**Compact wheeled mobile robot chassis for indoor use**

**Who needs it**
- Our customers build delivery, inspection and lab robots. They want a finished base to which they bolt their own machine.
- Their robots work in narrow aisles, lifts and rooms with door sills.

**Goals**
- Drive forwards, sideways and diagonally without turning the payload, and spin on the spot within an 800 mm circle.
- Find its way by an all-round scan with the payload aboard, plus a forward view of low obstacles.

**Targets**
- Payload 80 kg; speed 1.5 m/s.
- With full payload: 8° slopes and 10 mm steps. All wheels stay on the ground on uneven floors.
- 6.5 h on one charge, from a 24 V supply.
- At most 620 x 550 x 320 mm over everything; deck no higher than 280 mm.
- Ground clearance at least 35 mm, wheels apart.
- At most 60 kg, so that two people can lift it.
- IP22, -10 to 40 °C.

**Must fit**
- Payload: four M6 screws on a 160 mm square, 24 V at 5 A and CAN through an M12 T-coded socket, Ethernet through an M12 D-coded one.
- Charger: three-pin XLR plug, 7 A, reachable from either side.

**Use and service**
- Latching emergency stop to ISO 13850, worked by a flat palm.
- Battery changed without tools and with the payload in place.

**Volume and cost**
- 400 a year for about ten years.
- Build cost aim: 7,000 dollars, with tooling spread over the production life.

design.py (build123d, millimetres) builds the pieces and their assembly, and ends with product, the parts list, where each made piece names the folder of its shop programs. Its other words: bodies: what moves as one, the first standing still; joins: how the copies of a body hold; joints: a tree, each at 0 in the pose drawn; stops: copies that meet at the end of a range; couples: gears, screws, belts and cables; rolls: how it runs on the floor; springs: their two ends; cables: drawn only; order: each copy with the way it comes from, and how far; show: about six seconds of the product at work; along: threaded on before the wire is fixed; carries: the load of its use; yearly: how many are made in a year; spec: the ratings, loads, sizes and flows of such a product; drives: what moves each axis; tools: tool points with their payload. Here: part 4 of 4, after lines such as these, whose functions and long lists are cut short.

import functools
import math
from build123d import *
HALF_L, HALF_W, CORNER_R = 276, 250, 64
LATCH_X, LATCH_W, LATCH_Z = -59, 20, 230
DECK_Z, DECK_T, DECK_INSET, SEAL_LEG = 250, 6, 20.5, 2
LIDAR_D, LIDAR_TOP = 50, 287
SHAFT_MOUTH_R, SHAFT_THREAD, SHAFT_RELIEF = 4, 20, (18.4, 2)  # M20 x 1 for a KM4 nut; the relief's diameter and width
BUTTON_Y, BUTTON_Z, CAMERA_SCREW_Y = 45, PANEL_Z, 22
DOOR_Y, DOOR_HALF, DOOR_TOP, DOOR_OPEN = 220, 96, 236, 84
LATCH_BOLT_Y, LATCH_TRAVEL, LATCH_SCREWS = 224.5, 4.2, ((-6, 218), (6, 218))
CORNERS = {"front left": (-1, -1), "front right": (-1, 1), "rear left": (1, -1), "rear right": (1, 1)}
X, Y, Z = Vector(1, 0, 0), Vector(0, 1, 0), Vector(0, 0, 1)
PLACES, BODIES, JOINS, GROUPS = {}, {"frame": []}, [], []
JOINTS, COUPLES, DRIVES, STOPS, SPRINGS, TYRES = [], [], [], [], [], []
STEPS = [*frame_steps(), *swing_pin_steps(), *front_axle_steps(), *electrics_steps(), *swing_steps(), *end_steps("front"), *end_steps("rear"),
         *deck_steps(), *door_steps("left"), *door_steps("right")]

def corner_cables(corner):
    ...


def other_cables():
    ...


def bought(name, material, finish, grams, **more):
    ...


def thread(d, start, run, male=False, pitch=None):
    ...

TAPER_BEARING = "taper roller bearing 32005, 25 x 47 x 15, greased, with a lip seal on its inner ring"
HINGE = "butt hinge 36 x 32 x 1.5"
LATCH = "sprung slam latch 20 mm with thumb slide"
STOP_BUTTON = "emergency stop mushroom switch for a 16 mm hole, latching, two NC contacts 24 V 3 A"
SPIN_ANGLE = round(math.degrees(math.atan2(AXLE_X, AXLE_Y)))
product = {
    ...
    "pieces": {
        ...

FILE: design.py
        "Lidar gasket": bought("closed-cell foam ring 50 x 56 x 2.2", "foam", "black rubber", 0.2),
        "Depth camera": bought("depth camera with window, USB 5 V 2 W", "aluminium", "#0c0d10 plastic", 50,
                               threads=[thread(3, (x, 0, 0), 5 * Z) for x in (-CAMERA_SCREW_Y, CAMERA_SCREW_Y)]),
        "Hinge frame leaf": bought(HINGE, "stainless steel 304", "stainless steel", 9),
        "Hinge door leaf": bought(HINGE, "stainless steel 304", "stainless steel", 7),
        "Latch body": bought(LATCH, "zinc", "black paint", 35, threads=[thread(3, (LATCH_X + x, -DOOR_Y, z), -6 * Y) for x, z in LATCH_SCREWS]),
        "Latch bolt": bought(LATCH, "zinc", "chrome", 5),
        "Latch spring": bought(LATCH, "spring steel", "steel", 0.1, flexible=True),
        "Emergency stop button body": bought(STOP_BUTTON, "pa6", "yellow plastic", 5, threads=[thread(16, (0, 0, -0.5), -9 * Z, male=True)]),
        "Emergency stop button head": bought(STOP_BUTTON, "pa6", "red plastic", 6),
        "Emergency stop button contacts": bought(STOP_BUTTON, "pa6", "grey plastic", 5),
        "Power button": bought("latching push button switch 16 mm, 24 V 5 A", "stainless steel 304", "stainless steel", 16,
                               threads=[thread(16, (0, 0, -0.5), -15 * Z, male=True)]),
        "Payload socket": bought("circular connector M12 T, 4 female contacts, sealed, panel, rear mount, 12 A", "brass", "nickel", 20,
                                 threads=[thread(16, (0, 0, 0), 10 * Z, male=True, pitch=1.5)]),
        "Ethernet socket": bought("circular connector M12 D, 4 female contacts, sealed, panel, rear mount", "brass", "nickel", 20,
                                  threads=[thread(16, (0, 0, 0), 10 * Z, male=True, pitch=1.5)]),
        "Charging socket": bought("XLR panel socket, D size, 3 female contacts, without latch, 16 A", "zinc", "nickel", 26),
        "Socket nut": bought("hex lock nut M16 x 1.5, 19 across flats", "brass", "nickel", 2.8, threads=[thread(16, (0, 0, 0), 3 * Z, pitch=1.5)]),
        "Socket cap": bought("rubber plug for an M12 socket", "rubber", "black rubber", 1.2),
        "Panel nut": bought("panel lock nut M16 x 1", "brass", "nickel", 3, threads=[thread(16, (0, 0, 0), 3 * Z)]),
        "Hub screw, thread lock": {"bought": "ISO4762 M3x8", "finish": "stainless steel"},
        "Servo screw, thread lock": {"bought": "ISO4762 M4x12"},
        "Cap screw M4x12, thread lock": {"bought": "ISO4762 M4x12"},
        "Cap screw M5x12, thread lock": {"bought": "ISO4762 M5x12"},
        "Cap screw M5x20, thread lock": {"bought": "ISO4762 M5x20"},
        "Cap screw M6x12, thread lock": {"bought": "ISO4762 M6x12"},
        "Axle screw, thread lock": {"bought": "ISO4762 M5x20"},
        "Button screw M3x5, thread lock": {"bought": "ISO7380 M3x5"},
        "Pinion screw, thread lock": {"bought": "ISO7380 M3x8"},
        "Pedestal screw, nylon patch": {"bought": "ISO7380 M3x8"},
        "Thumb screw, nylon patch": bought("knurled thumb screw M4 x 8, with collar, head 16 x 9.5", "stainless steel 303", "stainless steel", 8.5,
                                           threads=[thread(4, (0, 0, 0), -8 * Z, male=True)]),
        "Lidar screw, nylon patch": {"bought": "ISO7380 M3x10"},
        "Button screw M4x8, nylon patch": {"bought": "ISO7380 M4x8"},
        "Button screw M5x10, thread lock": {"bought": "ISO7380 M5x10"},
        "Button screw M5x12, thread lock": {"bought": "ISO7380 M5x12"},
        "Deck screw, nylon patch": {"bought": "ISO10642 M5x12", "finish": "stainless steel"},
        "Cover screw": {"bought": "TAPPING 4.2x13"},
        "Pod screw": {"bought": "TAPPING 4.2x19"},
        "Light screw": {"bought": "TAPPING 2.2x8"},
        "Shaft nut, thread lock": bought("slotted lock nut KM4, M20 x 1, 32 x 6", "steel", "bright steel", 19,
                                         threads=[thread(SHAFT_THREAD, (0, 0, 0), 6 * Z)]),
        "Lock nut M10": {"bought": "ISO7040 M10"},
        "Clinch nut": {"bought": "CLINCH M5"},
        "Clinch nut M4": {"bought": "CLINCH M4"},
        "Blanking screw, nylon patch": {"bought": "ISO4026 M6x6", "finish": "stainless steel"},  # shuts a payload thread that is not in use
        "Washer M16": {"bought": "ISO7089 M16"},
        "Washer M10": {"bought": "ISO7089 M10"},
        "Dowel pin": {"bought": "ISO2338 5x14"},
        "Idler pin": {"bought": "ISO2338 8x22"},
        "Encoder magnet": {"bought": "MAGNET 6x2.5"},  # magnetised across its diameter, which the size does not say
        "Board standoff": {"bought": "STANDOFF M3x10"},
        "Bearing 6002 inner ring": {"bought": "BEARING 6002"},
        "Bearing 6002 outer ring": {"bought": "BEARING 6002"},
        "Bearing 6004 inner ring": {"bought": "BEARING 6004"},
        "Bearing 6004 outer ring": {"bought": "BEARING 6004"},
        "Bearing 32005 inner ring": bought(TAPER_BEARING, "bearing steel 100Cr6", "steel", 78),
        "Bearing 32005 outer ring": bought(TAPER_BEARING, "bearing steel 100Cr6", "steel", 37),
    },
    "bodies": BODIES,
    "joins": JOINS,
    "joints": JOINTS,
    "stops": STOPS,
    "couples": COUPLES,
    "springs": SPRINGS,
    "drives": DRIVES,
    "rolls": {"along": [-1, 0, 0], "wheels": TYRES},
    "tools": [{"on": "Deck-1", "at": [0, 0, DECK_Z], "payload_kg": 80}],
    "carries": [{"on": ["Deck-1"], "newtons": 800}],
    # Rails
    #   Drive 24 V, 42 A rated and 92 A peak: battery > 120 A plug > 100 A fuse > 120 A contactor > bolted terminals of the power board, on 16 mm2;
    #     then for each driver (10.5 A, 23 A peak) a 25 A fuse, an XT60 plug and 2 x 2.5 mm2.
    #   Braking: what the pack cannot take, the power board's chopper puts into the 1 ohm resistor, from 31 V down to 29.7 V (960 W; a stop is 150 J).
    #   Logic 24 V, 3 A: main fuse > power board, 5 A fuse > power button > control board (lights, coil) and converter.
    #   Payload 24 V, 5 A: main fuse > power board, a 7.5 A fuse of its own and a soft-start switch that follows the power button > M12 T socket.
    #   12 V, 5 A: converter > computer and network switch, which feeds both lidars through their leads.
    #   5 V, 0.5 A and 3.3 V: on the control board, for receiver, controller and CAN. Each driver gives 5 V to its encoders.
    # Loads
    #   Hub motor (7 A, 15 A peak), Hall board and wheel encoder: socket in the axle > channel 1 of the corner's driver, by a 6.5 mm torsion cable
    #     (3 x 1 and 7 x 0.14 mm2) with an 11 mm plug at each end.
    #   Steering servo (3.5 A, 8 A peak) with its encoder: channel 2, 6.5 mm cable. Encoder board on the idler: the driver's second feedback input, 4 mm.
    #   The idler turns once in 184 degrees of steering; the servo's multi-turn count tells which turn it is in.
    #   Light boards: the control board's light switch, 4 mm. Camera and inertial unit: computer, USB. Ethernet socket: network switch.
    #   Drivers and the pack's BMS: inner CAN bus. Computer and payload: outer CAN bus.
    #   Stop button: one NC contact lies in series with the contactor's coil, and the controller reads it; the other feeds the drivers' enable line.
    #   Charging, 7 A at most: the socket behind either flap > its own input of the pack. While a charger is plugged in, the pack's interlock
    #     contact breaks the contactor's coil circuit.
    "cables": [*[cable for corner in CORNERS for cable in corner_cables(corner)], *other_cables()],
    "order": [*GROUPS, *STEPS],
    "show": [
        {"light": True, "seconds": 0.4},
        {"move": {"roll": 400}, "seconds": 1.4},
        {"move": {f"{corner} steering": -i * j * SPIN_ANGLE for corner, (i, j) in CORNERS.items()}, "seconds": 0.9},
        {"move": {f"{corner} steering": 90 for corner in CORNERS}, "seconds": 1},
        {"move": {f"{corner} steering": 0 for corner in CORNERS}, "seconds": 0.9},
        {"move": {"roll": 0}, "seconds": 1.4},
    ],
    "spec": {"size": [2 * HALF_L, 2 * HALF_W, LIDAR_TOP], "grams": 52500, "volts": 24, "watts": 110, "run_hours": 6.5, "ip": 22,
             "celsius": [-10, 40]},
}
